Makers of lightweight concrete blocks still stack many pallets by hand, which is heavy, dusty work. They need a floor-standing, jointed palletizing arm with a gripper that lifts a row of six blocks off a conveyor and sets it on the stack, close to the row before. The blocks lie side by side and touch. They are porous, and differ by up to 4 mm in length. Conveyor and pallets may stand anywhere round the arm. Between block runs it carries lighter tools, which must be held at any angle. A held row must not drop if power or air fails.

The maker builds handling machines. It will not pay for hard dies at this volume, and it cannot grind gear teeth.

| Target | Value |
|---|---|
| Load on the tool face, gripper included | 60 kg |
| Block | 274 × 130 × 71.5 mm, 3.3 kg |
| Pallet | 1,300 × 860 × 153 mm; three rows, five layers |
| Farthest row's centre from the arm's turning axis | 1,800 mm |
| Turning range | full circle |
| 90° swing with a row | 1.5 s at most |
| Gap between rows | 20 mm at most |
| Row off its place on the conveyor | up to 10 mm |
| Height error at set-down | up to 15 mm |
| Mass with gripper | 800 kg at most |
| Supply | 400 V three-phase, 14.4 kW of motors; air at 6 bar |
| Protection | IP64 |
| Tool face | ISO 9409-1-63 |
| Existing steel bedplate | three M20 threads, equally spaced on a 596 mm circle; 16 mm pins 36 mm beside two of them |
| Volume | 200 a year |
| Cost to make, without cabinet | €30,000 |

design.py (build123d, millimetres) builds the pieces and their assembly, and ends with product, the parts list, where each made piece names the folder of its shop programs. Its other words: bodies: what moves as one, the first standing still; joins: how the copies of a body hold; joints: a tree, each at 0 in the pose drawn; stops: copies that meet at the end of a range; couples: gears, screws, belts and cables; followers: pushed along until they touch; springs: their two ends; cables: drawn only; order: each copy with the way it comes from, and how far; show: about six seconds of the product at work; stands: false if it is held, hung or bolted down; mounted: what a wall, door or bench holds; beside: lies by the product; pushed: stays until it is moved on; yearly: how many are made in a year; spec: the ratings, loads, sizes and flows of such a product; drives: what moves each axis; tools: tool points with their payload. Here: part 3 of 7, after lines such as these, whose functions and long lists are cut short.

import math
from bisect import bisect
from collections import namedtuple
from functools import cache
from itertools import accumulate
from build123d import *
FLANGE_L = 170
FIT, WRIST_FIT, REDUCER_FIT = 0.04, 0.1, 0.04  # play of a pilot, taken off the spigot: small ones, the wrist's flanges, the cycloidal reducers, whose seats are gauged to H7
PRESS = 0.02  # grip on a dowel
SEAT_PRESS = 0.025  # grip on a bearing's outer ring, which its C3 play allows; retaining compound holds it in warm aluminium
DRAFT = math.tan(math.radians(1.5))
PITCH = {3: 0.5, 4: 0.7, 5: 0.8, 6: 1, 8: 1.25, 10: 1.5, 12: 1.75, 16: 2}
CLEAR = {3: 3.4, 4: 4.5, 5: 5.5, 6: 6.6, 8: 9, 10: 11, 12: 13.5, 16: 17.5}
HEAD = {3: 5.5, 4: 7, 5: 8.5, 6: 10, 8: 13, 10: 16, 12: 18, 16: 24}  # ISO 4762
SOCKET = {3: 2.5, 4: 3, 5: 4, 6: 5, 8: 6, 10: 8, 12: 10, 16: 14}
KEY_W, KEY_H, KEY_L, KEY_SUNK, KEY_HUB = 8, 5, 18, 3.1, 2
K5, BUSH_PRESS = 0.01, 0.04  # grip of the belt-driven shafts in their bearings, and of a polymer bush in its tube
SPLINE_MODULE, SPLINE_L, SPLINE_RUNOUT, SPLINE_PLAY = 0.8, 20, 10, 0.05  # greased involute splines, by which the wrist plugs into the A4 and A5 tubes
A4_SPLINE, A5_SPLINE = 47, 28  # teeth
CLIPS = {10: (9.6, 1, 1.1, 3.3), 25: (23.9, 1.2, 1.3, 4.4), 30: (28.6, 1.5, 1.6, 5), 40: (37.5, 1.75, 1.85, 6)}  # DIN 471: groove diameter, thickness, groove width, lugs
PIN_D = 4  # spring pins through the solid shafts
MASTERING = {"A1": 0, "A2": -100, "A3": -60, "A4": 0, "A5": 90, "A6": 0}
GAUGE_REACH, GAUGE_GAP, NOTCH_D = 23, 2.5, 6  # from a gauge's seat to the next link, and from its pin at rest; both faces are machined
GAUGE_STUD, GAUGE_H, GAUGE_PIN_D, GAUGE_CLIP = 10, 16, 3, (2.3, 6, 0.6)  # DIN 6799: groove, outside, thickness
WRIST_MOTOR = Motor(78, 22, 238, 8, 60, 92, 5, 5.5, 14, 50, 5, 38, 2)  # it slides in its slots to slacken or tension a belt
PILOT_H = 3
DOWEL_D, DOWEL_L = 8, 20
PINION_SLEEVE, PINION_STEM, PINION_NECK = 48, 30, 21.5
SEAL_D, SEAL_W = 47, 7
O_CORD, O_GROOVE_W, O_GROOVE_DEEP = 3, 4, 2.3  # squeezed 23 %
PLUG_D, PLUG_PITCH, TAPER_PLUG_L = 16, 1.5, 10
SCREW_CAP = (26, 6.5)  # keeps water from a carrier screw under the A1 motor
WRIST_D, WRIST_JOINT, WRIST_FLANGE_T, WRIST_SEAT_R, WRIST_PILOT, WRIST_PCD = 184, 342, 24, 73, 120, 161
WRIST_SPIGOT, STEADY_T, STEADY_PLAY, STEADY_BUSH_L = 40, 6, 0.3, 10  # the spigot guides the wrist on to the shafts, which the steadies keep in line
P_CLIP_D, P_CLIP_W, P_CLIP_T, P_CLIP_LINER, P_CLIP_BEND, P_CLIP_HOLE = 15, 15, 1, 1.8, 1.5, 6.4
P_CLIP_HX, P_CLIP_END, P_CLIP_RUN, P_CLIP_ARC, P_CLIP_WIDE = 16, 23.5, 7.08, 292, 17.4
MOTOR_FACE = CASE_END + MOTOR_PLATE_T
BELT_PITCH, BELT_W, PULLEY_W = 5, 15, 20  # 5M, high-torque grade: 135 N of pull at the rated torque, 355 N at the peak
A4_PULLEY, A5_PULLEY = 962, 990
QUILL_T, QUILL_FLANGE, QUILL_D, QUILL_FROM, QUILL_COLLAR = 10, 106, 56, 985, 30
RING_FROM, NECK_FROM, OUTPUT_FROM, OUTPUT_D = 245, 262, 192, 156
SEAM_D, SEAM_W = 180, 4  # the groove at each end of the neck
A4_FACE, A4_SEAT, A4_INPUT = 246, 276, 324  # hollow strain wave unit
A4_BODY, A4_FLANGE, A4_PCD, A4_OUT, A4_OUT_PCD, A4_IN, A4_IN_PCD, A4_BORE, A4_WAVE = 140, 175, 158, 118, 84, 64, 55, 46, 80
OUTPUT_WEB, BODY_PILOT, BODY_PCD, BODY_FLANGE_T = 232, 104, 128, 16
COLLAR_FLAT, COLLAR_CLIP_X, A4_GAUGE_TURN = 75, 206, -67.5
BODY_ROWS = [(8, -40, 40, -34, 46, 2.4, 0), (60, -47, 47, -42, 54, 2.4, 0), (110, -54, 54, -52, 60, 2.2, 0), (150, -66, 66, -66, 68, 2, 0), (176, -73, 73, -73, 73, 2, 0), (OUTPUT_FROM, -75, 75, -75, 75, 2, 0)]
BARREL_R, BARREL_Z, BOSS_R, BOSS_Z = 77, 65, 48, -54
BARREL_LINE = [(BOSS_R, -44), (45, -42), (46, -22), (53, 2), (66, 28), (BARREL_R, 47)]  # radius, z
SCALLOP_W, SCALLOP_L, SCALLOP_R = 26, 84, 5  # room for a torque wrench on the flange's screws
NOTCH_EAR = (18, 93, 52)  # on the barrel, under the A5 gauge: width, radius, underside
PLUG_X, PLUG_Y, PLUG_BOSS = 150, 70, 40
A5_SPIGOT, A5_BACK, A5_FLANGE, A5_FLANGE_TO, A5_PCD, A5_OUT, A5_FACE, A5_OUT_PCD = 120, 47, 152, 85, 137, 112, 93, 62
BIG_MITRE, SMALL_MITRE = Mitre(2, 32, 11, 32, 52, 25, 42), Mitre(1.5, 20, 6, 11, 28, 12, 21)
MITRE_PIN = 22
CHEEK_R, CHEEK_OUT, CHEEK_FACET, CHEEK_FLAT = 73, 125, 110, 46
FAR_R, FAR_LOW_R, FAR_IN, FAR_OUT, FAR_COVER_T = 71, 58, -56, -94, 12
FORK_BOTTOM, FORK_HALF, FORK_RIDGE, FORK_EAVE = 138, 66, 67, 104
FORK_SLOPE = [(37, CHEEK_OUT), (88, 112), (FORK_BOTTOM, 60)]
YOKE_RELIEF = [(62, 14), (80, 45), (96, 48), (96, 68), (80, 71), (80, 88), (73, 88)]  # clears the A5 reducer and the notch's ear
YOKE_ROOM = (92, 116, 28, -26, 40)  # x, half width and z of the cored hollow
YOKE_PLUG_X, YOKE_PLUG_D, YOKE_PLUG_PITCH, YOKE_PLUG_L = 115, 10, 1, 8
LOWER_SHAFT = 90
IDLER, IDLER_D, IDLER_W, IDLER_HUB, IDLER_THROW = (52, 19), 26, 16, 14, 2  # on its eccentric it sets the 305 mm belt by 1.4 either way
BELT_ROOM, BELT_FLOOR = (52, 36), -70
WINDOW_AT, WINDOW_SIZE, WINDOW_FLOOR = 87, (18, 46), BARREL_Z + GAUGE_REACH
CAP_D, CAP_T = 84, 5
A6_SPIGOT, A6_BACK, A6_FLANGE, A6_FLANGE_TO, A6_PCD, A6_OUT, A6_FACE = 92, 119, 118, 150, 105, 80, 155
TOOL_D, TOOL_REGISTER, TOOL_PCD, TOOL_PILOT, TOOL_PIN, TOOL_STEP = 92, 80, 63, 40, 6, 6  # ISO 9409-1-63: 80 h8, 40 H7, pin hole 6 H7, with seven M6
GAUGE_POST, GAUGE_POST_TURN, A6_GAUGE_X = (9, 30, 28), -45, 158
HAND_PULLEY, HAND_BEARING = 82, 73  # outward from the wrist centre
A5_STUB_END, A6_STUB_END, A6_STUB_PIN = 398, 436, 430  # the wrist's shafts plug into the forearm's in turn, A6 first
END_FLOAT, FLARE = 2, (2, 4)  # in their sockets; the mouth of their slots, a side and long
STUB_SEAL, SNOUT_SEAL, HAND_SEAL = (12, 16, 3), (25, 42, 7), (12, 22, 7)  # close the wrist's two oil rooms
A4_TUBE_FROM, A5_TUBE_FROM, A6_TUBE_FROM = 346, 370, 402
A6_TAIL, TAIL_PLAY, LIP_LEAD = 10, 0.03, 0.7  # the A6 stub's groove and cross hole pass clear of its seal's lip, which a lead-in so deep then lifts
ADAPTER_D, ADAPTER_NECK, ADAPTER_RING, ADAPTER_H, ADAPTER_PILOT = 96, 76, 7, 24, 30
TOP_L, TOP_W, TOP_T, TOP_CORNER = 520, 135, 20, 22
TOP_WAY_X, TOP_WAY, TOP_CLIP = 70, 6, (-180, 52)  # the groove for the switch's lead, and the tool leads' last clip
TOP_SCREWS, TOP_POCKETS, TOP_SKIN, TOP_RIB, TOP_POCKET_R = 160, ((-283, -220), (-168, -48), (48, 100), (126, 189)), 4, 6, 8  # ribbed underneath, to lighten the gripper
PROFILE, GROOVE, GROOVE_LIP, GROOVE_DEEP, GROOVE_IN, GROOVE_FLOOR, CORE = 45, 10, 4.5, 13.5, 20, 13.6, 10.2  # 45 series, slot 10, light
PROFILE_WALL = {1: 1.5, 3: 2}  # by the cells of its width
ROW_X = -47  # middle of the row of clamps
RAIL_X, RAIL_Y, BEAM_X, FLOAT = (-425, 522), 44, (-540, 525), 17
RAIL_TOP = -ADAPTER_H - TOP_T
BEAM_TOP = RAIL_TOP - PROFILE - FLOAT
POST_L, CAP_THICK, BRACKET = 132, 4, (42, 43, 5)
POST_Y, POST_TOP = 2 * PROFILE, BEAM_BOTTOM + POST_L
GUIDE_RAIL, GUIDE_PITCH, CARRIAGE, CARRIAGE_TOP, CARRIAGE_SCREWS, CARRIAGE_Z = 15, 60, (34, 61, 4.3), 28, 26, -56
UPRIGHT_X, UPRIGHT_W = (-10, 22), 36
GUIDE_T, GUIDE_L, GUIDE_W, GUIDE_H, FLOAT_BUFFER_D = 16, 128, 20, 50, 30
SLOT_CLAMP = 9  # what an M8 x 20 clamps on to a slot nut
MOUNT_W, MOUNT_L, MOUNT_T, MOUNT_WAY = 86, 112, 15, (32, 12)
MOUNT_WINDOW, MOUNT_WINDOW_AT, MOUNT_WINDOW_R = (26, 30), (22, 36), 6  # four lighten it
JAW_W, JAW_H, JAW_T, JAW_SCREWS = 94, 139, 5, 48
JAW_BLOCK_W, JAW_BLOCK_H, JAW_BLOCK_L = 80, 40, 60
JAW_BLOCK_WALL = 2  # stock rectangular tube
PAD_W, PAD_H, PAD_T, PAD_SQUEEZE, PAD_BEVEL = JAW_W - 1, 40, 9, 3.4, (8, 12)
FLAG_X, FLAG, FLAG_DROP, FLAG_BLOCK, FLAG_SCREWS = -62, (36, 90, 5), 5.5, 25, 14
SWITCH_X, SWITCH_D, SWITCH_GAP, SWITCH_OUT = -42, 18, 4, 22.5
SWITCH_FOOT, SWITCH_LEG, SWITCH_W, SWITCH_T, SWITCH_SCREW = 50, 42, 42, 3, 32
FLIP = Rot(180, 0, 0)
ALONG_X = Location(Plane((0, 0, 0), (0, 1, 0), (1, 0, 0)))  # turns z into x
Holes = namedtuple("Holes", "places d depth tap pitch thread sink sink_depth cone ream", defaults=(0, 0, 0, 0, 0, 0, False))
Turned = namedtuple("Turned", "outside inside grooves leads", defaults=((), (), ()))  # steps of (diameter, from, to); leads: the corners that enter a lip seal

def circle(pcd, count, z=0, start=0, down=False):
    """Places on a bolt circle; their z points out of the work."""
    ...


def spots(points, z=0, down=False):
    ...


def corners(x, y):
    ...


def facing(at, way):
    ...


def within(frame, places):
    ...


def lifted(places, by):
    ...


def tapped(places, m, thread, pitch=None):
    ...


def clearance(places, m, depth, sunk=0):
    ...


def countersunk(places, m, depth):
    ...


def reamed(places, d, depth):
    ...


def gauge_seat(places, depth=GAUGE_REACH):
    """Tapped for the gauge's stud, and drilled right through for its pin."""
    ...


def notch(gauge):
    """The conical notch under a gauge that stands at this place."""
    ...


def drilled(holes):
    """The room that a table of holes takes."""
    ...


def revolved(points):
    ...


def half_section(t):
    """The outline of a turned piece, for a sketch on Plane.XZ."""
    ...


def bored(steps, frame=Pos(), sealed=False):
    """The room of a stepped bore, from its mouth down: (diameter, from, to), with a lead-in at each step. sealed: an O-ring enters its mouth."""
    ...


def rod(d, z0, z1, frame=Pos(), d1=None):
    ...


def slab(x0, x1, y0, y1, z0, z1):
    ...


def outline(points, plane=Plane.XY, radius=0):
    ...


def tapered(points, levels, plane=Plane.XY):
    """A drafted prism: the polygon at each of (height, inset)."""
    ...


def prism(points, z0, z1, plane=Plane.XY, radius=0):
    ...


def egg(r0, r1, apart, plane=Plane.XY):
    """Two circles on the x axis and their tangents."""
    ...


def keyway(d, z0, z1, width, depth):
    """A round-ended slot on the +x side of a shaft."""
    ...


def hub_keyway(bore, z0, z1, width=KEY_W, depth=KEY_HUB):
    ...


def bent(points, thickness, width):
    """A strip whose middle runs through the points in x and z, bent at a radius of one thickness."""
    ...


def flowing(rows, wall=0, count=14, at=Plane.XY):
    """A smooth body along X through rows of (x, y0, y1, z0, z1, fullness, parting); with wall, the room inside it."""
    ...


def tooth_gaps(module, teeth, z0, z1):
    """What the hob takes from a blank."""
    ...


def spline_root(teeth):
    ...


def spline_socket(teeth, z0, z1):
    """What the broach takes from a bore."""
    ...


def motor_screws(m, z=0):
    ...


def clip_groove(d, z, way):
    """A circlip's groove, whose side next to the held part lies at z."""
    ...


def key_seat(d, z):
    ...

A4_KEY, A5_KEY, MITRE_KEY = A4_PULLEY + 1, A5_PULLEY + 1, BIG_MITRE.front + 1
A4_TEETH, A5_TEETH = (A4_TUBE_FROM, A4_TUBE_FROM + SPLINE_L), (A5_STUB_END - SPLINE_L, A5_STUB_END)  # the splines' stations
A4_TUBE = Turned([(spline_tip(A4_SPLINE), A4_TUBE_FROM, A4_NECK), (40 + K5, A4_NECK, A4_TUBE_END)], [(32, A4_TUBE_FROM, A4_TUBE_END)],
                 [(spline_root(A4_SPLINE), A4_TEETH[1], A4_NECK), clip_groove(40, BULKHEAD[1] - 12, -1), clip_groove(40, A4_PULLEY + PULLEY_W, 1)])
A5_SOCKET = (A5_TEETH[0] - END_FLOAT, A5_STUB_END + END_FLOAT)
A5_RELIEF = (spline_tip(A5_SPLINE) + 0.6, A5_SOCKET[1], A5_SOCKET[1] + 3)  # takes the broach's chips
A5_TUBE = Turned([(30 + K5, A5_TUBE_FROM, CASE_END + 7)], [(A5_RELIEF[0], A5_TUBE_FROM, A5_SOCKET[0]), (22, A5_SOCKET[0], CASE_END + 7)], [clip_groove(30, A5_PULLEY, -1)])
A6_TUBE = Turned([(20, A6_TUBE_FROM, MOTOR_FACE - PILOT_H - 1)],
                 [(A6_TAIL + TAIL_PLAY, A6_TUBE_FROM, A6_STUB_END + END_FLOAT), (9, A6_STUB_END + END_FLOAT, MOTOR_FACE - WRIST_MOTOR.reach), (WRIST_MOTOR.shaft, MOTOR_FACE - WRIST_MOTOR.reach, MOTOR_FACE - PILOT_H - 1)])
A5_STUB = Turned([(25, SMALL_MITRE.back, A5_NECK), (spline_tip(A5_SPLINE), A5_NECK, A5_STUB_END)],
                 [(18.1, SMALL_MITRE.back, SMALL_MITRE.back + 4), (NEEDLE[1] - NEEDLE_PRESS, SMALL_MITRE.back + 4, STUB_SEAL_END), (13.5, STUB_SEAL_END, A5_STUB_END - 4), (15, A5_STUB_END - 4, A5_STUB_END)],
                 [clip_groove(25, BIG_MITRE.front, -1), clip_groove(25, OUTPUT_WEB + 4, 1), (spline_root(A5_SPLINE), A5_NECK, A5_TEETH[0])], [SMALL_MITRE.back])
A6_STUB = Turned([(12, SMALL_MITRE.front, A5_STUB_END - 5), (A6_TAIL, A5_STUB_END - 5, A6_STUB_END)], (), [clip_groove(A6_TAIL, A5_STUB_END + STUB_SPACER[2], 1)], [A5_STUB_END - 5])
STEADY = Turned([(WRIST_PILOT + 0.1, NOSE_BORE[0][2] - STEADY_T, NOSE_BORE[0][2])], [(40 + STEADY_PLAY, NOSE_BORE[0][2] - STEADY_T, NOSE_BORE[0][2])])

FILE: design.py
HAND_SHAFT = Turned([(12, SMALL_MITRE.front, HAND_PULLEY + PULLEY_W)], leads=[SMALL_MITRE.front])
A4_TUBE_SLOTS, A5_TUBE_SLOTS, A5_STUB_SLOTS = [key_seat(40, A4_KEY)], [key_seat(30, A5_KEY)], [key_seat(25, MITRE_KEY)]
A6_TUBE_SLOTS = [(20, A6_TUBE_FROM - 4, A6_STUB_PIN + PIN_D / 2 + END_FLOAT, PIN_D, 20), (20, MOTOR_FACE - WRIST_MOTOR.reach + 1, MOTOR_FACE + 2, WRIST_MOTOR.key, 5)]
A6_TUBE_HOLES = [tapped([facing((-A6_TUBE.outside[0][0] / 2, 0, MOTOR_FACE - 9), (-1, 0, 0))], 4, 6)]  # a set screw keeps it on the motor's shaft
QUILL_FACE, QUILL_BEARINGS, MOTOR_KEYWAY = MOTOR_FACE + QUILL_T, (QUILL_FROM, MOTOR_FACE - 12), (WRIST_MOTOR.key, 2.3)  # DIN 6885-1
QUILL = Turned([(QUILL_D, QUILL_FROM, MOTOR_FACE), (QUILL_FLANGE, MOTOR_FACE, QUILL_FACE)],
               [(47 - SEAT_PRESS, QUILL_FROM, QUILL_FROM + 12), (42, QUILL_FROM + 12, QUILL_BEARINGS[1]), (47 - SEAT_PRESS, QUILL_BEARINGS[1], QUILL_FACE - PILOT_H - 1), (WRIST_MOTOR.pilot, QUILL_FACE - PILOT_H - 1, QUILL_FACE)])
QUILL_HOLES = [Holes(motor_screws(WRIST_MOTOR, QUILL_FACE), WRIST_MOTOR.hole + 2 * WRIST_MOTOR.slide, QUILL_T + 1)]
QUILL_SHAFT = Turned([(25 + K5, A4_PULLEY, A4_PULLEY + PULLEY_W), (QUILL_COLLAR, A4_PULLEY + PULLEY_W, QUILL_FROM), (25 + K5, QUILL_FROM, MOTOR_FACE + 4)], [(WRIST_MOTOR.shaft, A4_PULLEY, MOTOR_FACE + 4)], [clip_groove(25, MOTOR_FACE, 1)])
QUILL_SLOTS = [key_seat(25, A4_KEY)]


def cross_holes(d, stations):
    return [Holes([facing((d / 2, 0, z), (1, 0, 0)) for z in stations], PIN_D, d + 1)]


A6_STUB_HOLES, HAND_SHAFT_HOLES = cross_holes(12, (MITRE_PIN,)) + cross_holes(A6_TAIL, (A6_STUB_PIN,)), cross_holes(12, (MITRE_PIN, HAND_PULLEY - 4))


def shaft(steps, slots=(), holes=()):
    with BuildPart() as part:
        revolve(half_section(steps), Axis.Z)
        add([keyway(*slot) for slot in slots] + drilled(holes), mode=Mode.SUBTRACT)
    return part.part


def make_quill():
    return shaft(QUILL, holes=QUILL_HOLES)


def make_quill_shaft():
    with BuildPart() as part:
        revolve(half_section(QUILL_SHAFT), Axis.Z)
        add(hub_keyway(*QUILL_SHAFT.inside[0], *MOTOR_KEYWAY), mode=Mode.SUBTRACT)
        add(keyway(*QUILL_SLOTS[0]), rotation=(0, 0, 180), mode=Mode.SUBTRACT)
    return part.part


def make_a4_tube():
    with BuildPart() as tube:
        add(shaft(A4_TUBE, A4_TUBE_SLOTS))
        add(tooth_gaps(SPLINE_MODULE, A4_SPLINE, *A4_TEETH), mode=Mode.SUBTRACT)
    return tube.part


def flared_tube(steps, slots, holes=()):
    """Its first slot opens into a V."""
    (d, _, _, width, depth), mouth, (wide, length) = slots[0], steps.outside[0][1], FLARE
    with BuildPart() as tube:
        add(shaft(steps, slots, holes))
        with BuildSketch(Plane.YZ.offset(d / 2)):
            Polygon((-width / 2 - wide, mouth), (width / 2 + wide, mouth), (width / 2, mouth + length), (-width / 2, mouth + length), align=None)
        extrude(amount=-depth, mode=Mode.SUBTRACT)
    return tube.part


def make_a5_tube():
    with BuildPart() as tube:
        add(shaft(A5_TUBE, A5_TUBE_SLOTS))
        add(rod(*A5_RELIEF), mode=Mode.SUBTRACT)
        add(spline_socket(A5_SPLINE, *A5_SOCKET), mode=Mode.SUBTRACT)
    return tube.part


def make_a6_tube():
    return flared_tube(A6_TUBE, A6_TUBE_SLOTS, A6_TUBE_HOLES)


def make_tube_steady():
    return shaft(STEADY)


def make_a5_stub():
    with BuildPart() as stub:
        add(shaft(A5_STUB, A5_STUB_SLOTS))
        add(tooth_gaps(SPLINE_MODULE, A5_SPLINE, *A5_TEETH), mode=Mode.SUBTRACT)
    return stub.part


def make_a6_stub():
    return shaft(A6_STUB, holes=A6_STUB_HOLES)


@cache
def make_hand_shaft():
    return shaft(HAND_SHAFT, holes=HAND_SHAFT_HOLES)


# ================================================================ wrist
A4_SCREWS, A4_OUT_SPOTS, A4_IN_SCREWS = circle(A4_PCD, 8, 0, 0, True), circle(A4_OUT_PCD, 12, 0, 0, True), circle(A4_IN_PCD, 6, 0, 30)
# Ten M8 on hardened washers (176 MPa) carry 1525 Nm by friction, over the emergency stop's 1200; two dowels clock the collar, and one the wrist body
A4_OUT_DOWELS, A4_OUT_SCREWS = A4_OUT_SPOTS[::6], A4_OUT_SPOTS[1:6] + A4_OUT_SPOTS[7:]
BODY_DOWEL = circle(BODY_PCD, 1, OUTPUT_FROM, 180)
BODY_SCREWS = circle(BODY_PCD, 4, OUTPUT_FROM, 45, True)
A4_GAUGE_AT = Rot(0, 0, A4_GAUGE_TURN) * facing((WRIST_D / 2, 0, (RING_FROM + 4 + NECK_FROM) / 2), (1, 0, 0))
COLLAR_CLIP_AT = Location(Plane((-P_CLIP_HX / 2, -COLLAR_FLAT, COLLAR_CLIP_X), (1, 0, 0), (0, -1, 0)))
NECK = Turned([(SEAM_D, NECK_FROM, NECK_FROM + SEAM_W), (WRIST_D, NECK_FROM + SEAM_W, WRIST_JOINT - SEAM_W), (SEAM_D, WRIST_JOINT - SEAM_W, WRIST_JOINT), (WRIST_PILOT - WRIST_FIT, WRIST_JOINT, WRIST_JOINT + WRIST_SPIGOT)],
              [(A4_FLANGE + 1, NECK_FROM, A4_SEAT), (A4_BODY, A4_SEAT, A4_SEAT + 42), (100, A4_SEAT + 42, WRIST_JOINT + WRIST_SPIGOT)])
NECK_HOLES = [tapped(within(Pos(0, 0, A4_SEAT), A4_SCREWS), 6, 18), tapped(circle(WRIST_PCD, 8, WRIST_JOINT, 22.5), 8, 21), reamed(circle(WRIST_PCD, 1, WRIST_JOINT, 180), DOWEL_D - PRESS, 12)]
FRONT_RING = Turned([(WRIST_D - 8, RING_FROM, RING_FROM + 4), (WRIST_D, RING_FROM + 4, NECK_FROM)], [(A4_BODY + 0.5, RING_FROM, NECK_FROM)])
FRONT_RING_HOLES = [clearance(within(Pos(0, 0, RING_FROM), A4_SCREWS), 6, NECK_FROM - RING_FROM, 7), gauge_seat([A4_GAUGE_AT])]
OUTPUT = Turned([(OUTPUT_D, OUTPUT_FROM, RING_FROM - 2), (WRIST_D - 2 * GAUGE_REACH, RING_FROM - 2, NECK_FROM - 1)], [(BODY_PILOT, OUTPUT_FROM, OUTPUT_WEB), (60, OUTPUT_WEB, A4_FACE), (A4_OUT, A4_FACE, NECK_FROM - 1)])
OUTPUT_HOLES = [clearance(within(Pos(0, 0, OUTPUT_WEB), A4_OUT_SCREWS), 8, A4_FACE - OUTPUT_WEB), tapped(BODY_SCREWS, 10, 22), tapped([COLLAR_CLIP_AT * Pos(P_CLIP_HX, 0, 0)], 6, 13),
                reamed(within(Pos(0, 0, OUTPUT_WEB), A4_OUT_DOWELS), DOWEL_D, A4_FACE - OUTPUT_WEB + 2), reamed([p * FLIP for p in BODY_DOWEL], DOWEL_D - PRESS, 12),
                notch(Rot(0, 0, -MASTERING["A4"]) * A4_GAUGE_AT)]
SNOUT_FROM, SNOUT_FLANGE = BIG_MITRE.back, OUTPUT_WEB - 8
SNOUT_SEAL_END, HAND_SEAL_END = SNOUT_FROM + 13 + SNOUT_SEAL[2], SMALL_MITRE.back + 7 + HAND_SEAL[2]
SNOUT = Turned([(56, SNOUT_FROM, SNOUT_FLANGE), (BODY_PILOT - 2, SNOUT_FLANGE, OUTPUT_WEB), (60 - FIT, OUTPUT_WEB, OUTPUT_WEB + 4)],
               [(47, SNOUT_FROM, SNOUT_FROM + 12), (SNOUT_SEAL[1], SNOUT_FROM + 12, SNOUT_SEAL_END), (40, SNOUT_SEAL_END, SNOUT_FLANGE), (47, SNOUT_FLANGE, OUTPUT_WEB + 4)])
SNOUT_HOLES = [clearance(within(Pos(0, 0, SNOUT_FLANGE), A4_OUT_SCREWS), 8, 8)]
A4_SOCKET = (A4_TEETH[0] - END_FLOAT, A4_TEETH[1] + END_FLOAT)
A4_HUB = Turned([(A4_BORE - FIT, A4_INPUT - 3, A4_INPUT), (A4_IN, A4_INPUT, A4_INPUT + 6), (47, A4_INPUT + 6, A4_SOCKET[1])], [(40, A4_INPUT - 3, A4_SOCKET[0]), (spline_root(A4_SPLINE) + 0.8, *A4_SOCKET)])
A4_HUB_HOLES = [clearance(lifted(A4_IN_SCREWS, A4_INPUT + 6), 4, 6)]


def make_wrist_neck():
    return shaft(NECK, holes=NECK_HOLES)


def make_front_ring():
    return shaft(FRONT_RING, holes=FRONT_RING_HOLES)


def make_output_collar():
    with BuildPart() as collar:
        add(shaft(OUTPUT, holes=OUTPUT_HOLES))
        with Locations((0, -COLLAR_FLAT, COLLAR_CLIP_X)):  # the clip's seat
            Box(OUTPUT_D, OUTPUT_D, P_CLIP_W + 7, align=(Align.CENTER, Align.MAX, Align.CENTER), mode=Mode.SUBTRACT)
    return collar.part


def make_bearing_snout():
    return shaft(SNOUT, holes=SNOUT_HOLES)


def make_a4_hub():
    with BuildPart() as hub:
        add(shaft(A4_HUB, holes=A4_HUB_HOLES))
        add(spline_socket(A4_SPLINE, *A4_SOCKET), mode=Mode.SUBTRACT)
    return hub.part


A5_SCREWS, TRUNNION_SCREWS = circle(A5_PCD, 8, 0, 22.5), circle(55, 4, 0, 45)
WRIST_PLUG = facing((PLUG_X, PLUG_Y, 0), (0, 1, 0))
A5_BORE = [(A5_SPIGOT, BARREL_Z, A5_BACK - 1)]
TRUNNION_BORE = [(40, BOSS_Z, -26)]
BODY_BORE = 80
A5_GAUGE_AT = Pos(WINDOW_AT, 0, WINDOW_FLOOR)
BODY_HOLES = [
    tapped(lifted(A5_SCREWS, BARREL_Z), 6, 14),
    tapped(within(FLIP, lifted(TRUNNION_SCREWS, -BOSS_Z)), 5, 11),
    clearance(within(ALONG_X, circle(BODY_PCD, 4, OUTPUT_FROM, 45)), 10, BODY_FLANGE_T),
    tapped([WRIST_PLUG], PLUG_D, 26, PLUG_PITCH),
    reamed(within(ALONG_X, BODY_DOWEL), DOWEL_D, 13),
    notch(Rot(0, 0, 180 + MASTERING["A5"]) * A5_GAUGE_AT),
]
SCALLOP_AT = BODY_PCD / 2 * math.sqrt(0.5)


def barrel(grow=0, z0=BOSS_Z, z1=BARREL_Z):
    with BuildPart() as part:
        with BuildSketch(Plane.XZ):
            with BuildLine():
                line = [(r + grow, z) for r, z in BARREL_LINE]
                Polyline(line[1], line[0], (line[0][0], z0), (0, z0), (0, z1), (line[-1][0], z1), line[-1])
                Spline(*line[1:])
            make_face()
        revolve(axis=Axis.Z)
    return part.part


def notch_ear(top=BARREL_Z):
    width, radius, under = NOTCH_EAR
    with BuildPart() as ear:
        add(tapered([(-width / 2, under), (width / 2, under), (width / 2, top + 2), (-width / 2, top + 2)], [(BARREL_R - 8, -1), (radius, 0)], Plane.XZ))
        split(bisect_by=Plane.XY.offset(top), keep=Keep.BOTTOM)
    return ear.part


@cache
def body_skin():
    parted = Plane((0, 0, 0), (1, 0, 0), (0, 1, 0))  # the rows' parting is the plane of A4 and A5
    with BuildPart() as body:
        add(flowing([(x, -z1, -z0, y0, y1, n, mid) for x, y0, y1, z0, z1, n, mid in BODY_ROWS], count=10, at=parted))
        add([barrel(), notch_ear()])
        add(rod(PLUG_BOSS + 14, -20, 0, WRIST_PLUG, PLUG_BOSS - 8))
    return body.part


@cache
def body_room():
    with BuildPart() as room:
        add(revolved([(0, 5), (36, 5), (36, 70), (BODY_BORE / 2, 140), (BODY_BORE / 2, OUTPUT_FROM + 40), (0, OUTPUT_FROM + 40)]).moved(ALONG_X))
        add(revolved([(0, -26), (30, -26), (38, -14), (42, 8), (54, 34), (54, BARREL_Z + 40), (0, BARREL_Z + 40)]))
    return room.part


def make_wrist_body():
    with BuildPart() as body:
        add(body_skin())
        add(rod(BODY_PILOT - WRIST_FIT, OUTPUT_FROM, OUTPUT_FROM + 4, ALONG_X))
        add(body_room(), mode=Mode.SUBTRACT)
        add([bored(A5_BORE), bored(TRUNNION_BORE)], mode=Mode.SUBTRACT)
        seat = OUTPUT_FROM - BODY_FLANGE_T
        for y, z in corners(1, 1):  # pockets for the flange's screws, open to the side
            plan = [(seat - SCALLOP_L, z * (SCALLOP_AT - SCALLOP_W / 2)), (seat, z * (SCALLOP_AT - SCALLOP_W / 2)), (seat, z * 90), (seat - SCALLOP_L, z * 90)]
            add(prism(plan, *sorted((-y * (SCALLOP_AT - SCALLOP_W / 2), -y * 90)), Plane.XZ, SCALLOP_R), mode=Mode.SUBTRACT)
        add(drilled(BODY_HOLES), mode=Mode.SUBTRACT)
    return body.part


A5_OUT_SCREWS, A5_DOWELS = circle(A5_OUT_PCD, 6, 0, 0), circle(A5_OUT_PCD, 2, 0, 90)
A6_SCREWS, CARTRIDGE_SCREWS = circle(A6_PCD, 8, 0, 22.5), circle(52, 3, 0, 0)
FAR_COVER_SCREWS = [(0, -59), (0, 59), (-59, 0), (LOWER_SHAFT, -46), (LOWER_SHAFT, 46), (LOWER_SHAFT + 46, 0)]
FAR_BORE = [(90 - SEAT_PRESS, BELT_FLOOR, BELT_FLOOR + 10), (82, BELT_FLOOR + 10, FAR_IN + 3)]
LOWER_BORE = [(36, BELT_FLOOR, 18)]
A6_BORE = [(A6_SPIGOT, FORK_BOTTOM, A6_BACK - 1), (36, A6_BACK - 1, LOWER_SHAFT)]
CAP_BORE = [(CAP_D, CHEEK_OUT, CHEEK_OUT - CAP_T)]
CHEEK_CLAMP = 18
YOKE_LEAN = math.asin((CHEEK_R - FORK_HALF) / FORK_BOTTOM)
YOKE_PLUG = facing((YOKE_PLUG_X, CHEEK_R / math.cos(YOKE_LEAN) - YOKE_PLUG_X * math.tan(YOKE_LEAN), 0), (math.sin(YOKE_LEAN), math.cos(YOKE_LEAN), 0))

FORK_HOLES = [
    clearance(lifted(A5_OUT_SCREWS, CHEEK_OUT - CAP_T), 8, CHEEK_OUT - CAP_T - A5_FACE, CHEEK_OUT - CAP_T - A5_FACE - CHEEK_CLAMP),
    reamed(lifted(A5_DOWELS, CHEEK_OUT - CAP_T), DOWEL_D - PRESS, CHEEK_OUT - CAP_T - A5_FACE + 2),
    tapped([Pos(0, 0, CHEEK_OUT - CAP_T)], 5, 13),
    gauge_seat([A5_GAUGE_AT]),
    tapped(within(ALONG_X, lifted(A6_SCREWS, FORK_BOTTOM)), 5, 12),
    tapped(spots(FAR_COVER_SCREWS, FAR_OUT, True), 5, 12),
    tapped(within(Pos(LOWER_SHAFT, 0, BELT_FLOOR) * FLIP, CARTRIDGE_SCREWS), 4, 10),
    tapped([FLIP * Pos(IDLER[0] + IDLER_THROW, IDLER[1], -BELT_FLOOR)], 5, 17),
    tapped([YOKE_PLUG], YOKE_PLUG_D, YOKE_PLUG_L + 2, YOKE_PLUG_PITCH),
    Holes([YOKE_PLUG], 5, FORK_HALF - YOKE_ROOM[2] + 6),
]


def parted(side):
    """A side view in x and z, drafted both ways from y = 0."""
    return tapered(side, [(-80, 80 * DRAFT), (0, 0), (80, 80 * DRAFT)], Plane.XZ)


@cache
def fork_skin():
    """Near cheek, yoke and far cheek, before their faces are milled."""
    inner, low, top, bottom, far = A5_FACE + 3, 2 * FORK_BOTTOM, CHEEK_OUT + 8, FORK_BOTTOM + 4, FAR_OUT - 4
    with BuildPart() as cheek:
        for z, by in ((inner - 1, 0), (CHEEK_FACET, 0), (top, (CHEEK_R - CHEEK_FLAT) * (top - CHEEK_FACET) / (CHEEK_OUT - CHEEK_FACET))):
            add(egg(CHEEK_R - by, FORK_HALF - by, FORK_BOTTOM, Plane.XY.offset(z)))
        loft(ruled=True)
        add(parted([(-90, inner), (low, inner), (low, low), (-90, low)]), mode=Mode.INTERSECT)
    with BuildPart() as yoke:
        extrude(egg(CHEEK_R, FORK_HALF, FORK_BOTTOM, Plane.XY.offset(FAR_IN - 7)), inner - FAR_IN + 10)
        add(prism([(FORK_RIDGE, 0), (FORK_RIDGE + 1, -14), (FORK_EAVE + 7, -76), (low, -76), (low, 76), (FORK_EAVE + 7, 76), (FORK_RIDGE + 1, 14)], -99, low), mode=Mode.INTERSECT)
        add(parted([(bottom + 1, FAR_IN - 5), (bottom + 1, low), (YOKE_RELIEF[-1][0], low), *YOKE_RELIEF[::-1], (YOKE_RELIEF[0][0], FAR_IN - 5)]), mode=Mode.INTERSECT)
    with BuildPart() as far_cheek:
        extrude(egg(FAR_R, FAR_LOW_R, LOWER_SHAFT, Plane.XY.offset(far - 1)), FAR_IN - far + 2)
        add(parted([(-90, -low), (low, -low), (low, FAR_IN), (-90, FAR_IN)]), mode=Mode.INTERSECT)
    with BuildPart() as fork:
        add([cheek.part, yoke.part, far_cheek.part])
        side = [(-80, top), (FORK_SLOPE[0][0] - 31, top), *FORK_SLOPE[1:-1], (bottom, FORK_SLOPE[-1][1] - 4), (bottom, FAR_IN + 4), (155, FAR_IN), (155, far), (-80, far)]
        add(parted(side), mode=Mode.INTERSECT)
        add(rod(A5_OUT - 4, A5_FACE, inner + 3))
    return fork.part


def yoke_room():
    x0, x1, half, z0, z1 = YOKE_ROOM
    with BuildPart() as room:
        add(slab(x0, x1, -half, half, z0, z1))
        fillet(room.edges(), 6)
    return room.part


def make_fork():
    with BuildPart() as fork:
        add(fork_skin())
        add(yoke_room(), mode=Mode.SUBTRACT)
        add([slab(-99, 99, -99, 99, CHEEK_OUT, 150), slab(-99, 199, -99, 99, -150, FAR_OUT), slab(FORK_BOTTOM, 199, -99, 99, -A6_FLANGE / 2 - 2, 99)], mode=Mode.SUBTRACT)
        extrude(egg(*BELT_ROOM, LOWER_SHAFT, Plane.XY.offset(FAR_OUT)), BELT_FLOOR - FAR_OUT, mode=Mode.SUBTRACT)
        for steps, at in ((FAR_BORE, Pos()), (LOWER_BORE, Pos(LOWER_SHAFT, 0, 0)), (A6_BORE, ALONG_X), (CAP_BORE, Pos())):
            add(bored(steps, at), mode=Mode.SUBTRACT)
        with BuildSketch(Plane.XY.offset(WINDOW_FLOOR)):  # window for the A5 gauge
            with Locations((WINDOW_AT, 0)):
                RectangleRounded(*WINDOW_SIZE, 4)
        extrude(amount=40, mode=Mode.SUBTRACT)
        add(drilled(FORK_HOLES), mode=Mode.SUBTRACT)
    return fork.part


FAR_COVER_CHAMFER, FAR_COVER_HOLLOW = 6, 9.5
COVER_CLIP_AT = Pos(LOWER_SHAFT / 2, -36, FAR_COVER_T) * Rot(0, 0, -90)
FAR_COVER_HOLES = [clearance(spots(FAR_COVER_SCREWS, FAR_COVER_T), 5, FAR_COVER_T, 6), tapped([COVER_CLIP_AT * Pos(P_CLIP_HX, 0, 0)], 6, FAR_COVER_T + 2)]


def make_belt_cover():
    with BuildPart() as cover:
        extrude(egg(FAR_R, FAR_LOW_R, LOWER_SHAFT), FAR_COVER_T)
        chamfer(cover.faces().sort_by(Axis.Z)[-1].edges(), FAR_COVER_CHAMFER)
        extrude(egg(*BELT_ROOM, LOWER_SHAFT), FAR_COVER_HOLLOW, mode=Mode.SUBTRACT)
        add(drilled(FAR_COVER_HOLES), mode=Mode.SUBTRACT)
    return cover.part


CAP = Turned([(CAP_D - 0.4, 0, CAP_T)])
CAP_HOLES = [countersunk([Pos(0, 0, CAP_T)], 5, CAP_T)]
HAND_BORE = [(24, SMALL_MITRE.back, SMALL_MITRE.back + 6), (HAND_SEAL[1], SMALL_MITRE.back + 6, HAND_SEAL_END), (20, HAND_SEAL_END, HAND_BEARING - 6), (24, HAND_BEARING - 6, HAND_BEARING)]
TRUNNION = Turned([(40 - FIT, SMALL_MITRE.back, -BOSS_Z), (70, -BOSS_Z, -BELT_FLOOR), (76, -BELT_FLOOR, HAND_BEARING)], HAND_BORE)
TRUNNION_HOLES = [clearance(lifted(TRUNNION_SCREWS, HAND_BEARING), 5, HAND_BEARING + BOSS_Z, 8)]
CARTRIDGE = Turned([(36 - FIT, SMALL_MITRE.back, -BELT_FLOOR), (62, -BELT_FLOOR, HAND_BEARING)], HAND_BORE)
CARTRIDGE_HOLES = [clearance(lifted(CARTRIDGE_SCREWS, HAND_BEARING), 4, HAND_BEARING + BELT_FLOOR)]
TOOL_SPOTS, TOOL_FIXING = circle(TOOL_PCD, 8, 0, 0), circle(TOOL_PCD, 8, 0, 22.5)  # the first of the tool's places takes the pin
TOOL_FLANGE = Turned([(TOOL_D, A6_FACE - 3, FLANGE_L - TOOL_STEP), (TOOL_REGISTER - FIT, FLANGE_L - TOOL_STEP, FLANGE_L)],
                     [(A6_OUT, A6_FACE - 3, A6_FACE), (20, A6_FACE, FLANGE_L - TOOL_STEP), (TOOL_PILOT, FLANGE_L - TOOL_STEP, FLANGE_L)])
GAUGE_POST_AT = Rot(0, 0, GAUGE_POST_TURN) * Pos(TOOL_D / 2 + GAUGE_REACH - GAUGE_POST[0] / 2, 0, FORK_BOTTOM)
GAUGE_POST_HOLES = [clearance(spots([(0, -10), (0, 10)], GAUGE_POST[2]), 4, GAUGE_POST[2]), gauge_seat([facing((GAUGE_POST[0] / 2, 0, A6_GAUGE_X - FORK_BOTTOM), (1, 0, 0))], GAUGE_POST[0])]
A6_GAUGE_AT = GAUGE_POST_AT * GAUGE_POST_HOLES[1].places[0]
FORK_HOLES.append(tapped(within(ALONG_X * GAUGE_POST_AT, lifted(GAUGE_POST_HOLES[0].places, -GAUGE_POST[2])), 4, 10))
TOOL_FLANGE_HOLES = [clearance(lifted(TOOL_FIXING, FLANGE_L), 6, FLANGE_L - A6_FACE, 7), tapped(lifted(TOOL_SPOTS[1:], FLANGE_L), 6, FLANGE_L - A6_FACE + 2),
                     reamed(lifted(TOOL_SPOTS[:1], FLANGE_L), TOOL_PIN, FLANGE_L - A6_FACE + 2),  # the tool's pin in front, the reducer's behind
                     notch(Rot(0, 0, -MASTERING["A6"]) * A6_GAUGE_AT)]


def make_cheek_cap():
    return shaft(CAP, holes=CAP_HOLES)


def make_trunnion():
    return shaft(TRUNNION, holes=TRUNNION_HOLES)


def make_cartridge():
    return shaft(CARTRIDGE, holes=CARTRIDGE_HOLES)


def make_gauge_post():
    with BuildPart() as post:
        Box(*GAUGE_POST, align=(Align.CENTER, Align.CENTER, Align.MIN))
        add(drilled(GAUGE_POST_HOLES), mode=Mode.SUBTRACT)
    return post.part


def make_tool_flange():
    return shaft(TOOL_FLANGE, holes=TOOL_FLANGE_HOLES)


# ================================================================ gripper
ADAPTER = Turned([(ADAPTER_PILOT - FIT, -ADAPTER_H - 4, -ADAPTER_H), (ADAPTER_NECK, -ADAPTER_H, -ADAPTER_RING), (ADAPTER_D, -ADAPTER_RING, TOOL_STEP - 1)], [(20, -ADAPTER_H - 4, 0), (TOOL_REGISTER, 0, TOOL_STEP - 1)])
ADAPTER_SPOTS = circle(TOOL_PCD, 8, 0, 90)  # ISO 9409-1-63
ADAPTER_HOLES = [clearance(ADAPTER_SPOTS[1:], 6, ADAPTER_H), reamed(ADAPTER_SPOTS[:1], TOOL_PIN - PRESS, ADAPTER_H + 2)]
TOP_CLIP_AT = Pos(*TOP_CLIP, -ADAPTER_H) * Rot(0, 0, -90)
TOP_PLAN = [(ROW_X + x * a, y * b) for x, y, turn in ((1, -1, 1), (1, 1, -1), (-1, 1, 1), (-1, -1, -1)) for a, b in [(TOP_L / 2 - TOP_CORNER, TOP_W / 2), (TOP_L / 2, TOP_W / 2 - TOP_CORNER)][::turn]]
TOP_HOLES = [
    clearance([p * Pos(0, 0, RAIL_TOP) * FLIP for p in ADAPTER_SPOTS[1:]], 6, TOP_T, 7),
    clearance(spots([(ROW_X + x, y) for x in (-TOP_SCREWS, TOP_SCREWS) for y in (-RAIL_Y, RAIL_Y)], -ADAPTER_H), 8, TOP_T, TOP_T - SLOT_CLAMP),
    reamed(lifted(ADAPTER_SPOTS[:1], -ADAPTER_H), TOOL_PIN, TOP_T + 2),
    tapped([TOP_CLIP_AT * Pos(P_CLIP_HX, 0, 0)], 6, 13),
    reamed([Pos(0, 0, -ADAPTER_H)], ADAPTER_PILOT, TOP_T + 2),
]


def make_adapter():
    return shaft(ADAPTER, holes=ADAPTER_HOLES)


def top_pocket(x0, x1, side, by=0):
    width = TOP_W / 2 - 1.5 * TOP_RIB
    with BuildSketch(Plane.XY.offset(RAIL_TOP)) as pocket:
        with Locations(((x0 + x1) / 2, side * (TOP_RIB + width) / 2)):
            RectangleRounded(x1 - x0 - 2 * by, width - 2 * by, max(TOP_POCKET_R - by, 1))
    return pocket.sketch


def make_top_plate():
    with BuildPart() as plate:
        extrude(outline(TOP_PLAN, Plane.XY.offset(RAIL_TOP)), TOP_T, dir=(0, 0, 1))
        for span in TOP_POCKETS:
            for side in (-1, 1):
                extrude(top_pocket(*span, side), TOP_T - TOP_SKIN, mode=Mode.SUBTRACT)
        with Locations((TOP_WAY_X, 0, RAIL_TOP)):
            Box(TOP_WAY, TOP_W, TOP_WAY, align=(Align.CENTER, Align.CENTER, Align.MIN), mode=Mode.SUBTRACT)
        add(drilled(TOP_HOLES), mode=Mode.SUBTRACT)
    return plate.part


@cache
def profile_section(cells):
    """A slotted aluminium profile, so many cells wide along x."""
    half, centres = PROFILE / 2, [PROFILE * (k - (cells - 1) / 2) for k in range(cells)]
    flank = [(GROOVE / 2, 0), (GROOVE / 2, -GROOVE_LIP), (GROOVE_IN / 2, -GROOVE_LIP), (GROOVE_IN / 2, (GROOVE_IN - GROOVE_FLOOR) / 2 - GROOVE_DEEP), (GROOVE_FLOOR / 2, -GROOVE_DEEP)]
    mouths = [Pos(x, 0) * Rot(0, 0, a) * Pos(0, half) for x in centres for a in (0, 180)] + [Rot(0, 0, a) * Pos(0, cells * half) for a in (90, 270)]
    wall = PROFILE_WALL[cells]
    corner = half - GROOVE_IN / 2 - 2 * wall
    hollow = [(corner + wall, half - wall), (corner + wall, 10.4), (14, 6.9), (14, -6.9), (corner + wall, -10.4), (corner + wall, wall - half)]
    with BuildSketch() as section:
        RectangleRounded(cells * PROFILE, PROFILE, 3)
        with Locations(*mouths):
            Polygon(*flank[::-1], *[(-x, y) for x, y in flank], align=None, mode=Mode.SUBTRACT)
        with Locations(*[(x, 0) for x in centres]):
            Circle(CORE / 2, mode=Mode.SUBTRACT)
        with Locations(*corners(cells * half - wall - corner / 2, half - wall - corner / 2)):
            RectangleRounded(corner, corner, 3 - wall, mode=Mode.SUBTRACT)
        for x in centres[1:]:
            with Locations((x - half, 0)):
                Polygon(*hollow[::-1], *[(-u, v) for u, v in hollow], align=None, mode=Mode.SUBTRACT)
    return section.sketch


def profile(cells, length, holes=()):
    with BuildPart() as bar:
        extrude(profile_section(cells), length)
        add(drilled(holes), mode=Mode.SUBTRACT)
    return bar.part


RAIL_L, BEAM_L, CROSS_L = RAIL_X[1] - RAIL_X[0], BEAM_X[1] - BEAM_X[0], 2 * POST_Y + PROFILE
POST_HOLES = [clearance([facing((0, PROFILE / 2, PROFILE / 2), (0, 1, 0))], 8, PROFILE), tapped([Pos(0, 0, POST_L)], 12, 24)]
CROSS_HOLES = [clearance([facing((0, PROFILE / 2, CROSS_L / 2 + y), (0, 1, 0)) for y in places], m, PROFILE, GROOVE_DEEP) for m, places in ((12, (-POST_Y, POST_Y)), (8, (0,)))]


def make_rail():
    return profile(1, RAIL_L)


def make_beam():
    return profile(3, BEAM_L)


def make_post():
    return profile(1, POST_L, POST_HOLES)


def make_cross_member():
    return profile(1, CROSS_L, CROSS_HOLES)


UPRIGHT_L, GUIDE_SUNK = POST_TOP - BEAM_TOP, 5.3
CARRIAGE_SPOTS, GUIDE_SPOTS = corners(CARRIAGE_SCREWS / 2, CARRIAGE_SCREWS / 2), [(0, -GUIDE_PITCH / 2), (0, GUIDE_PITCH / 2)]
GUIDE_HOLES = [clearance(within(Pos(GUIDE_W / 2, 0, CARRIAGE_Z - RAIL_TOP) * ALONG_X, spots(CARRIAGE_SPOTS)), 4, GUIDE_W), clearance(spots([(0, -RAIL_Y), (0, RAIL_Y)], GUIDE_T), 8, GUIDE_T, GUIDE_T - SLOT_CLAMP)]
GUIDE_RAIL_AT = Pos(UPRIGHT_X[1], 0, UPRIGHT_L / 2) * ALONG_X
UPRIGHT_HOLES = [clearance([Pos(0, 0, UPRIGHT_L)], 8, UPRIGHT_L), tapped(within(GUIDE_RAIL_AT, spots(GUIDE_SPOTS)), 4, 12)]


def make_guide_plate():
    with BuildPart() as plate:
        Box(GUIDE_W, GUIDE_L, GUIDE_T, align=(Align.CENTER, Align.CENTER, Align.MIN))
        Box(GUIDE_W, UPRIGHT_W, GUIDE_H - GUIDE_T, align=(Align.CENTER, Align.CENTER, Align.MAX))  # hangs between the rails
        add(drilled(GUIDE_HOLES), mode=Mode.SUBTRACT)
    return plate.part


def make_guide_upright():
    with BuildPart() as upright:
        add(slab(*UPRIGHT_X, -UPRIGHT_W / 2, UPRIGHT_W / 2, 0, UPRIGHT_L))
        add(drilled(UPRIGHT_HOLES), mode=Mode.SUBTRACT)
    return upright.part


CLAMP_SPOTS = [(0, -PROFILE), (0, PROFILE)]
MOUNT_HOLES = [clearance(spots(CLAMP_SPOTS, MOUNT_T), 8, MOUNT_T)]
JAW_SPOTS = [(-JAW_SCREWS / 2, 0), (JAW_SCREWS / 2, 0)]


@cache
def make_clamp_mount():
    with BuildPart() as mount:
        Box(MOUNT_W, MOUNT_L, MOUNT_T, align=(Align.CENTER, Align.CENTER, Align.MIN))
        with Locations((0, 0, MOUNT_T)):  # way for the three air lines
            Box(MOUNT_W, *MOUNT_WAY, align=(Align.CENTER, Align.CENTER, Align.MAX), mode=Mode.SUBTRACT)
        with BuildSketch():
            with Locations(*corners(*MOUNT_WINDOW_AT)):
                RectangleRounded(*MOUNT_WINDOW, MOUNT_WINDOW_R)
        extrude(amount=MOUNT_T, mode=Mode.SUBTRACT)
        add(drilled(MOUNT_HOLES), mode=Mode.SUBTRACT)
    return mount.part


def jaw_block_section():
    with BuildSketch() as section:
        RectangleRounded(JAW_BLOCK_W, JAW_BLOCK_H, 1)
        RectangleRounded(JAW_BLOCK_W - 2 * JAW_BLOCK_WALL, JAW_BLOCK_H - 2 * JAW_BLOCK_WALL, 1, mode=Mode.SUBTRACT)
    return section.sketch


@cache
def make_jaw_block():
    with BuildPart() as block:
        extrude(jaw_block_section(), -JAW_BLOCK_L)
    return block.part


def make_jaw():
    with BuildPart() as jaw:
        with BuildSketch():
            with Locations((0, (JAW_BLOCK_H - JAW_H) / 2)):
                RectangleRounded(JAW_W, JAW_H, 1)
            with Locations(*JAW_SPOTS):
                Circle(CLEAR[8] / 2, mode=Mode.SUBTRACT)
        extrude(amount=JAW_T)
    return jaw.part


PAD_SECTION = [(0, PAD_BEVEL[0]), (PAD_BEVEL[1], 0), (PAD_H, 0), (PAD_H, PAD_T), (0, PAD_T)]


def make_jaw_pad():
    with BuildPart() as pad:
        with BuildSketch(Plane.YZ):
            Polygon(*PAD_SECTION, align=None)
        extrude(amount=PAD_W / 2, both=True)
    return pad.part


SWITCH_LINE = [(SWITCH_FOOT, SWITCH_T / 2), (SWITCH_T / 2, SWITCH_T / 2), (SWITCH_T / 2, SWITCH_LEG)]
FLAG_SPOTS = [(0, -FLAG_SCREWS), (0, FLAG_SCREWS)]
FLAG_BLOCK_HOLES = [tapped(spots(FLAG_SPOTS), 6, 11), clearance([facing((-FLAG[0] / 2, 0, -FLAG_BLOCK / 2), (-1, 0, 0))], 8, FLAG[0], FLAG[0] - SLOT_CLAMP)]


def make_switch_bracket():
    with BuildPart() as bracket:
        add(bent(SWITCH_LINE, SWITCH_T, SWITCH_W))
        add([rod(CLEAR[8], -1, 5, Pos(SWITCH_SCREW, 0, 0)), rod(SWITCH_D + 0.5, -1, 5, Pos(0, 0, SWITCH_OUT) * ALONG_X)], mode=Mode.SUBTRACT)
    return bracket.part


def make_flag_block():
    with BuildPart() as block:
        Box(FLAG[0], PROFILE, FLAG_BLOCK, align=(Align.CENTER, Align.CENTER, Align.MAX))
        add(drilled(FLAG_BLOCK_HOLES), mode=Mode.SUBTRACT)
    return block.part


def make_flag():
    with BuildPart() as flag:
        with BuildSketch():
            with Locations((-0.5, FLAG_DROP)):
                RectangleRounded(FLAG[0] - 1, FLAG[1], 1)
            with Locations(*FLAG_SPOTS):
                Circle(CLEAR[6] / 2, mode=Mode.SUBTRACT)
        extrude(amount=FLAG[2])
    return flag.part


# ================================================================ bought: fasteners, bearings and seals
BUTTON = {3: (5.7, 1.65, 2), 4: (7.6, 2.2, 2.5), 5: (9.5, 2.75, 3), 6: (10.5, 3.3, 4), 8: (14, 4.4, 5)}  # ISO 7380: head, height, key


def hexagon(across, z0, z1, frame=Pos()):
    with BuildPart() as part:
        with BuildSketch(Plane.XY.offset(z0)):
            RegularPolygon(across / 2, 6, major_radius=False)
        extrude(amount=z1 - z0)
    return frame * part.part


@cache
def make_screw(standard, m, length):
    r, tip = m / 2, min(0.12 * m, 0.6)
    if standard == "ISO4762":
        top, key, head = m, SOCKET[m], [(r, 0), (HEAD[m] / 2, 0), (HEAD[m] / 2, 0.9 * m), (HEAD[m] / 2 - 0.1 * m, m)]
    elif standard == "ISO7380":
        d, top, key = BUTTON[m]
        head = [(r, 0), (d / 2, 0), (d / 2, 0.15 * top), (0.45 * d, 0.4 * top), (0.35 * d, 0.75 * top), (0.25 * d, top)]
    elif standard == "ISO10642":
        top, key, head = 0, BUTTON[m][2], [(r, -0.62 * m), (1.12 * m, 0)]
    else:  # ISO 4026
        top, key, head = 0, m / 2, [(r, 0)]
    with BuildPart() as screw:
        add(revolved([(0, -length), (r - tip, -length), (r, tip - length), *head, (0, top)]))
        add(hexagon(key, top - (0.55 if standard == "ISO4762" else 0.4) * m, top), mode=Mode.SUBTRACT)
    return screw.part


@cache
def make_ring(bore, outside, width, edge=0):
    """A washer, spacer or bearing ring on z = 0."""
    with BuildPart() as ring:
        revolve(outline([(bore / 2, 0), (outside / 2, 0), (outside / 2, width), (bore / 2, width)], Plane.XZ), Axis.Z)
        if edge:
            chamfer(ring.edges().filter_by(GeomType.CIRCLE), edge)
    return ring.part


def make_inner_ring(bore, outside, width):
    rim = bore + 0.32 * (outside - bore)
    with BuildPart() as ring:
        add([make_ring(bore, rim, width, 0.2), Pos(0, 0, 0.3 * width) * make_ring(rim, rim + 1.8, 0.4 * width)])
    return ring.part


def make_outer_ring(bore, outside, width):
    rim = bore + 0.32 * (outside - bore)
    with BuildPart() as ring:
        add(make_ring(rim + 1, outside, width, 0.3))
        add(rod(rim + 1.9, 0.3 * width - 0.05, 0.7 * width + 0.05), mode=Mode.SUBTRACT)
    return ring.part


@cache
def make_dowel(d, length):
    return revolved([(0, 0), (0.4 * d, 0), (d / 2, d / 10), (d / 2, length - d / 10), (0.4 * d, length), (0, length)])


@cache
def make_spring_pin():
    with BuildPart() as pin:
        Cylinder(PIN_D / 2, 20)
        chamfer(pin.edges().filter_by(GeomType.CIRCLE), 0.4)
        Cylinder(PIN_D / 2 - 0.8, 20, mode=Mode.SUBTRACT)
        with Locations((0, -PIN_D / 2, 0)):
            Box(0.5, PIN_D, 20, mode=Mode.SUBTRACT)
    return pin.part


@cache
def make_key():
    with BuildPart() as key:
        with BuildSketch():
            SlotOverall(KEY_L, KEY_W)
        extrude(amount=KEY_H)
    return key.part


@cache
def make_circlip(d):
    groove, thick, _, lug = CLIPS[d]
    with BuildPart() as clip:
        with BuildSketch():
            with Locations((0, 0.14 * lug)):
                Circle(groove / 2 + 0.56 * lug)
            Rectangle(3 * lug, groove / 2 + lug, align=(Align.CENTER, Align.MAX))
            Circle(groove / 2 + lug, mode=Mode.INTERSECT)
            Circle(groove / 2, mode=Mode.SUBTRACT)
            Rectangle(lug, d, align=(Align.CENTER, Align.MAX), mode=Mode.SUBTRACT)
            with PolarLocations(groove / 2 + 0.55 * lug, 2, -90 - 115 * lug / (groove + lug), 460 * lug / (groove + lug)):
                Circle(0.2 * lug, mode=Mode.SUBTRACT)
        extrude(amount=thick)
    return clip.part


def make_o_ring(bore):
    with BuildPart() as ring:
        Torus((bore + O_CORD) / 2, O_CORD / 2)
    return ring.part


def make_shaft_seal(bore=PINION_STEM, outside=SEAL_D, width=SEAL_W):
    """Its open side, +z, faces the oil."""
    section = [(0.93, 0), (1, 0.1), (1, 0.9), (0.93, 1), (0.73, 1), (0.73, 0.3), (0.25, 0.3), (0.3, 0.85), (0.19, 0.95), (0, 0.7), (0.18, 0.3), (0.18, 0)]
    return revolved([((bore + u * (outside - bore)) / 2, v * width) for u, v in section])


@cache
def make_e_clip():
    groove, outside, thick = GAUGE_CLIP
    with BuildPart() as clip:
        with BuildSketch():
            Circle(outside / 2)
            Circle(groove / 2, mode=Mode.SUBTRACT)
            Rectangle(outside, 0.85 * groove, align=(Align.MAX, Align.CENTER), mode=Mode.SUBTRACT)
        extrude(amount=thick)
    return clip.part


PULL_DOWEL_L = 32
PULL_DOWEL_HOLES = [tapped([Pos(0, 0, PULL_DOWEL_L)], 5, 8)]


def make_pull_dowel():
    with BuildPart() as dowel:
        add(make_dowel(DOWEL_D, PULL_DOWEL_L))
        add(drilled(PULL_DOWEL_HOLES), mode=Mode.SUBTRACT)
    return dowel.part


@cache
def make_screw_cap():
    d, high = SCREW_CAP
    return revolved([(0, 0), (d / 2, 0), (d / 2, 1 - high), (d / 2 - 0.4, -high), (d / 2 - 2, -high), (d / 2 - 2, -1.5), (0, -1.5)])


def make_oil_plug():
    with BuildPart() as plug:
        revolve(half_section(Turned([(PLUG_D, -12, -2), (PLUG_D - 2.4, -2, 0), (21, 0, 3)])), Axis.Z)
        add(hexagon(8, -4.5, 3), mode=Mode.SUBTRACT)
    return plug.part


def make_taper_plug(d=PLUG_D, length=TAPER_PLUG_L):
    """DIN 906, drawn straight. It seals in its thread, where the face is as cast."""
    with BuildPart() as plug:
        revolve(half_section(Turned([(d, -length, 0)])), Axis.Z)
        add(hexagon(d / 2, -length / 2, 0), mode=Mode.SUBTRACT)
    return plug.part


def make_nut(m, across, high):
    with BuildPart() as nut:
        add(hexagon(across, 0, high))
        Cylinder(m / 2, 3 * high, mode=Mode.SUBTRACT)
    return nut.part


def make_slot_nut():
    with BuildPart() as nut:
        flank = [(4.85, 1.8), (4.85, 0), (7.5, 0), (7.5, -5), (5, -7.5)]
        add(prism([*flank, *[(-y, z) for y, z in flank[::-1]]], -8, 14, Plane.YZ))
        with Locations((11, 0, -7)):  # the sprung ball
            Sphere(2)
        Cylinder(4, 30, mode=Mode.SUBTRACT)
    return nut.part


def thread(place, m, depth, male=False, pitch=None):
    return {"male": male, "d": m, "pitch": pitch or PITCH[m], "from": point(place), "to": point(place * Pos(0, 0, -depth))}


def threads(holes):
    return [thread(p, h.tap, h.thread, pitch=h.pitch) for h in holes if h.tap for p in h.places]


def point(place):
    return [round(v, 4) for v in place.position]


def way(place, axis=(0, 0, 1)):
    return [round(v, 7) for v in (place * Pos(*axis)).position - place.position]


# ================================================================ bought: servo motors, each with brake and resolver
SOCKET_H, SOCKET_L = 22, 34


def motor_zones(m):
    """Where stator, brake and resolver begin and end along the case."""
    return [(round(a * m.length), round(b * m.length)) for a, b in ((0.13, 0.62), (0.66, 0.8), (0.84, 0.93))]


def motor_sockets(m):
    """Middles of the angled power and resolver sockets."""
    return [Pos((m.side + SOCKET_H) / 2, side * 0.15 * m.side, 0.75 * m.length) for side in (-1, 1)]


def octagon(side, corner):
    return [(x * a, y * b) for x, y, turn in ((1, -1, 1), (1, 1, -1), (-1, 1, 1), (-1, -1, -1)) for a, b in [(side / 2 - corner, side / 2), (side / 2, side / 2 - corner)][::turn]]


def stator_d(m):
    return round(0.86 * m.side)
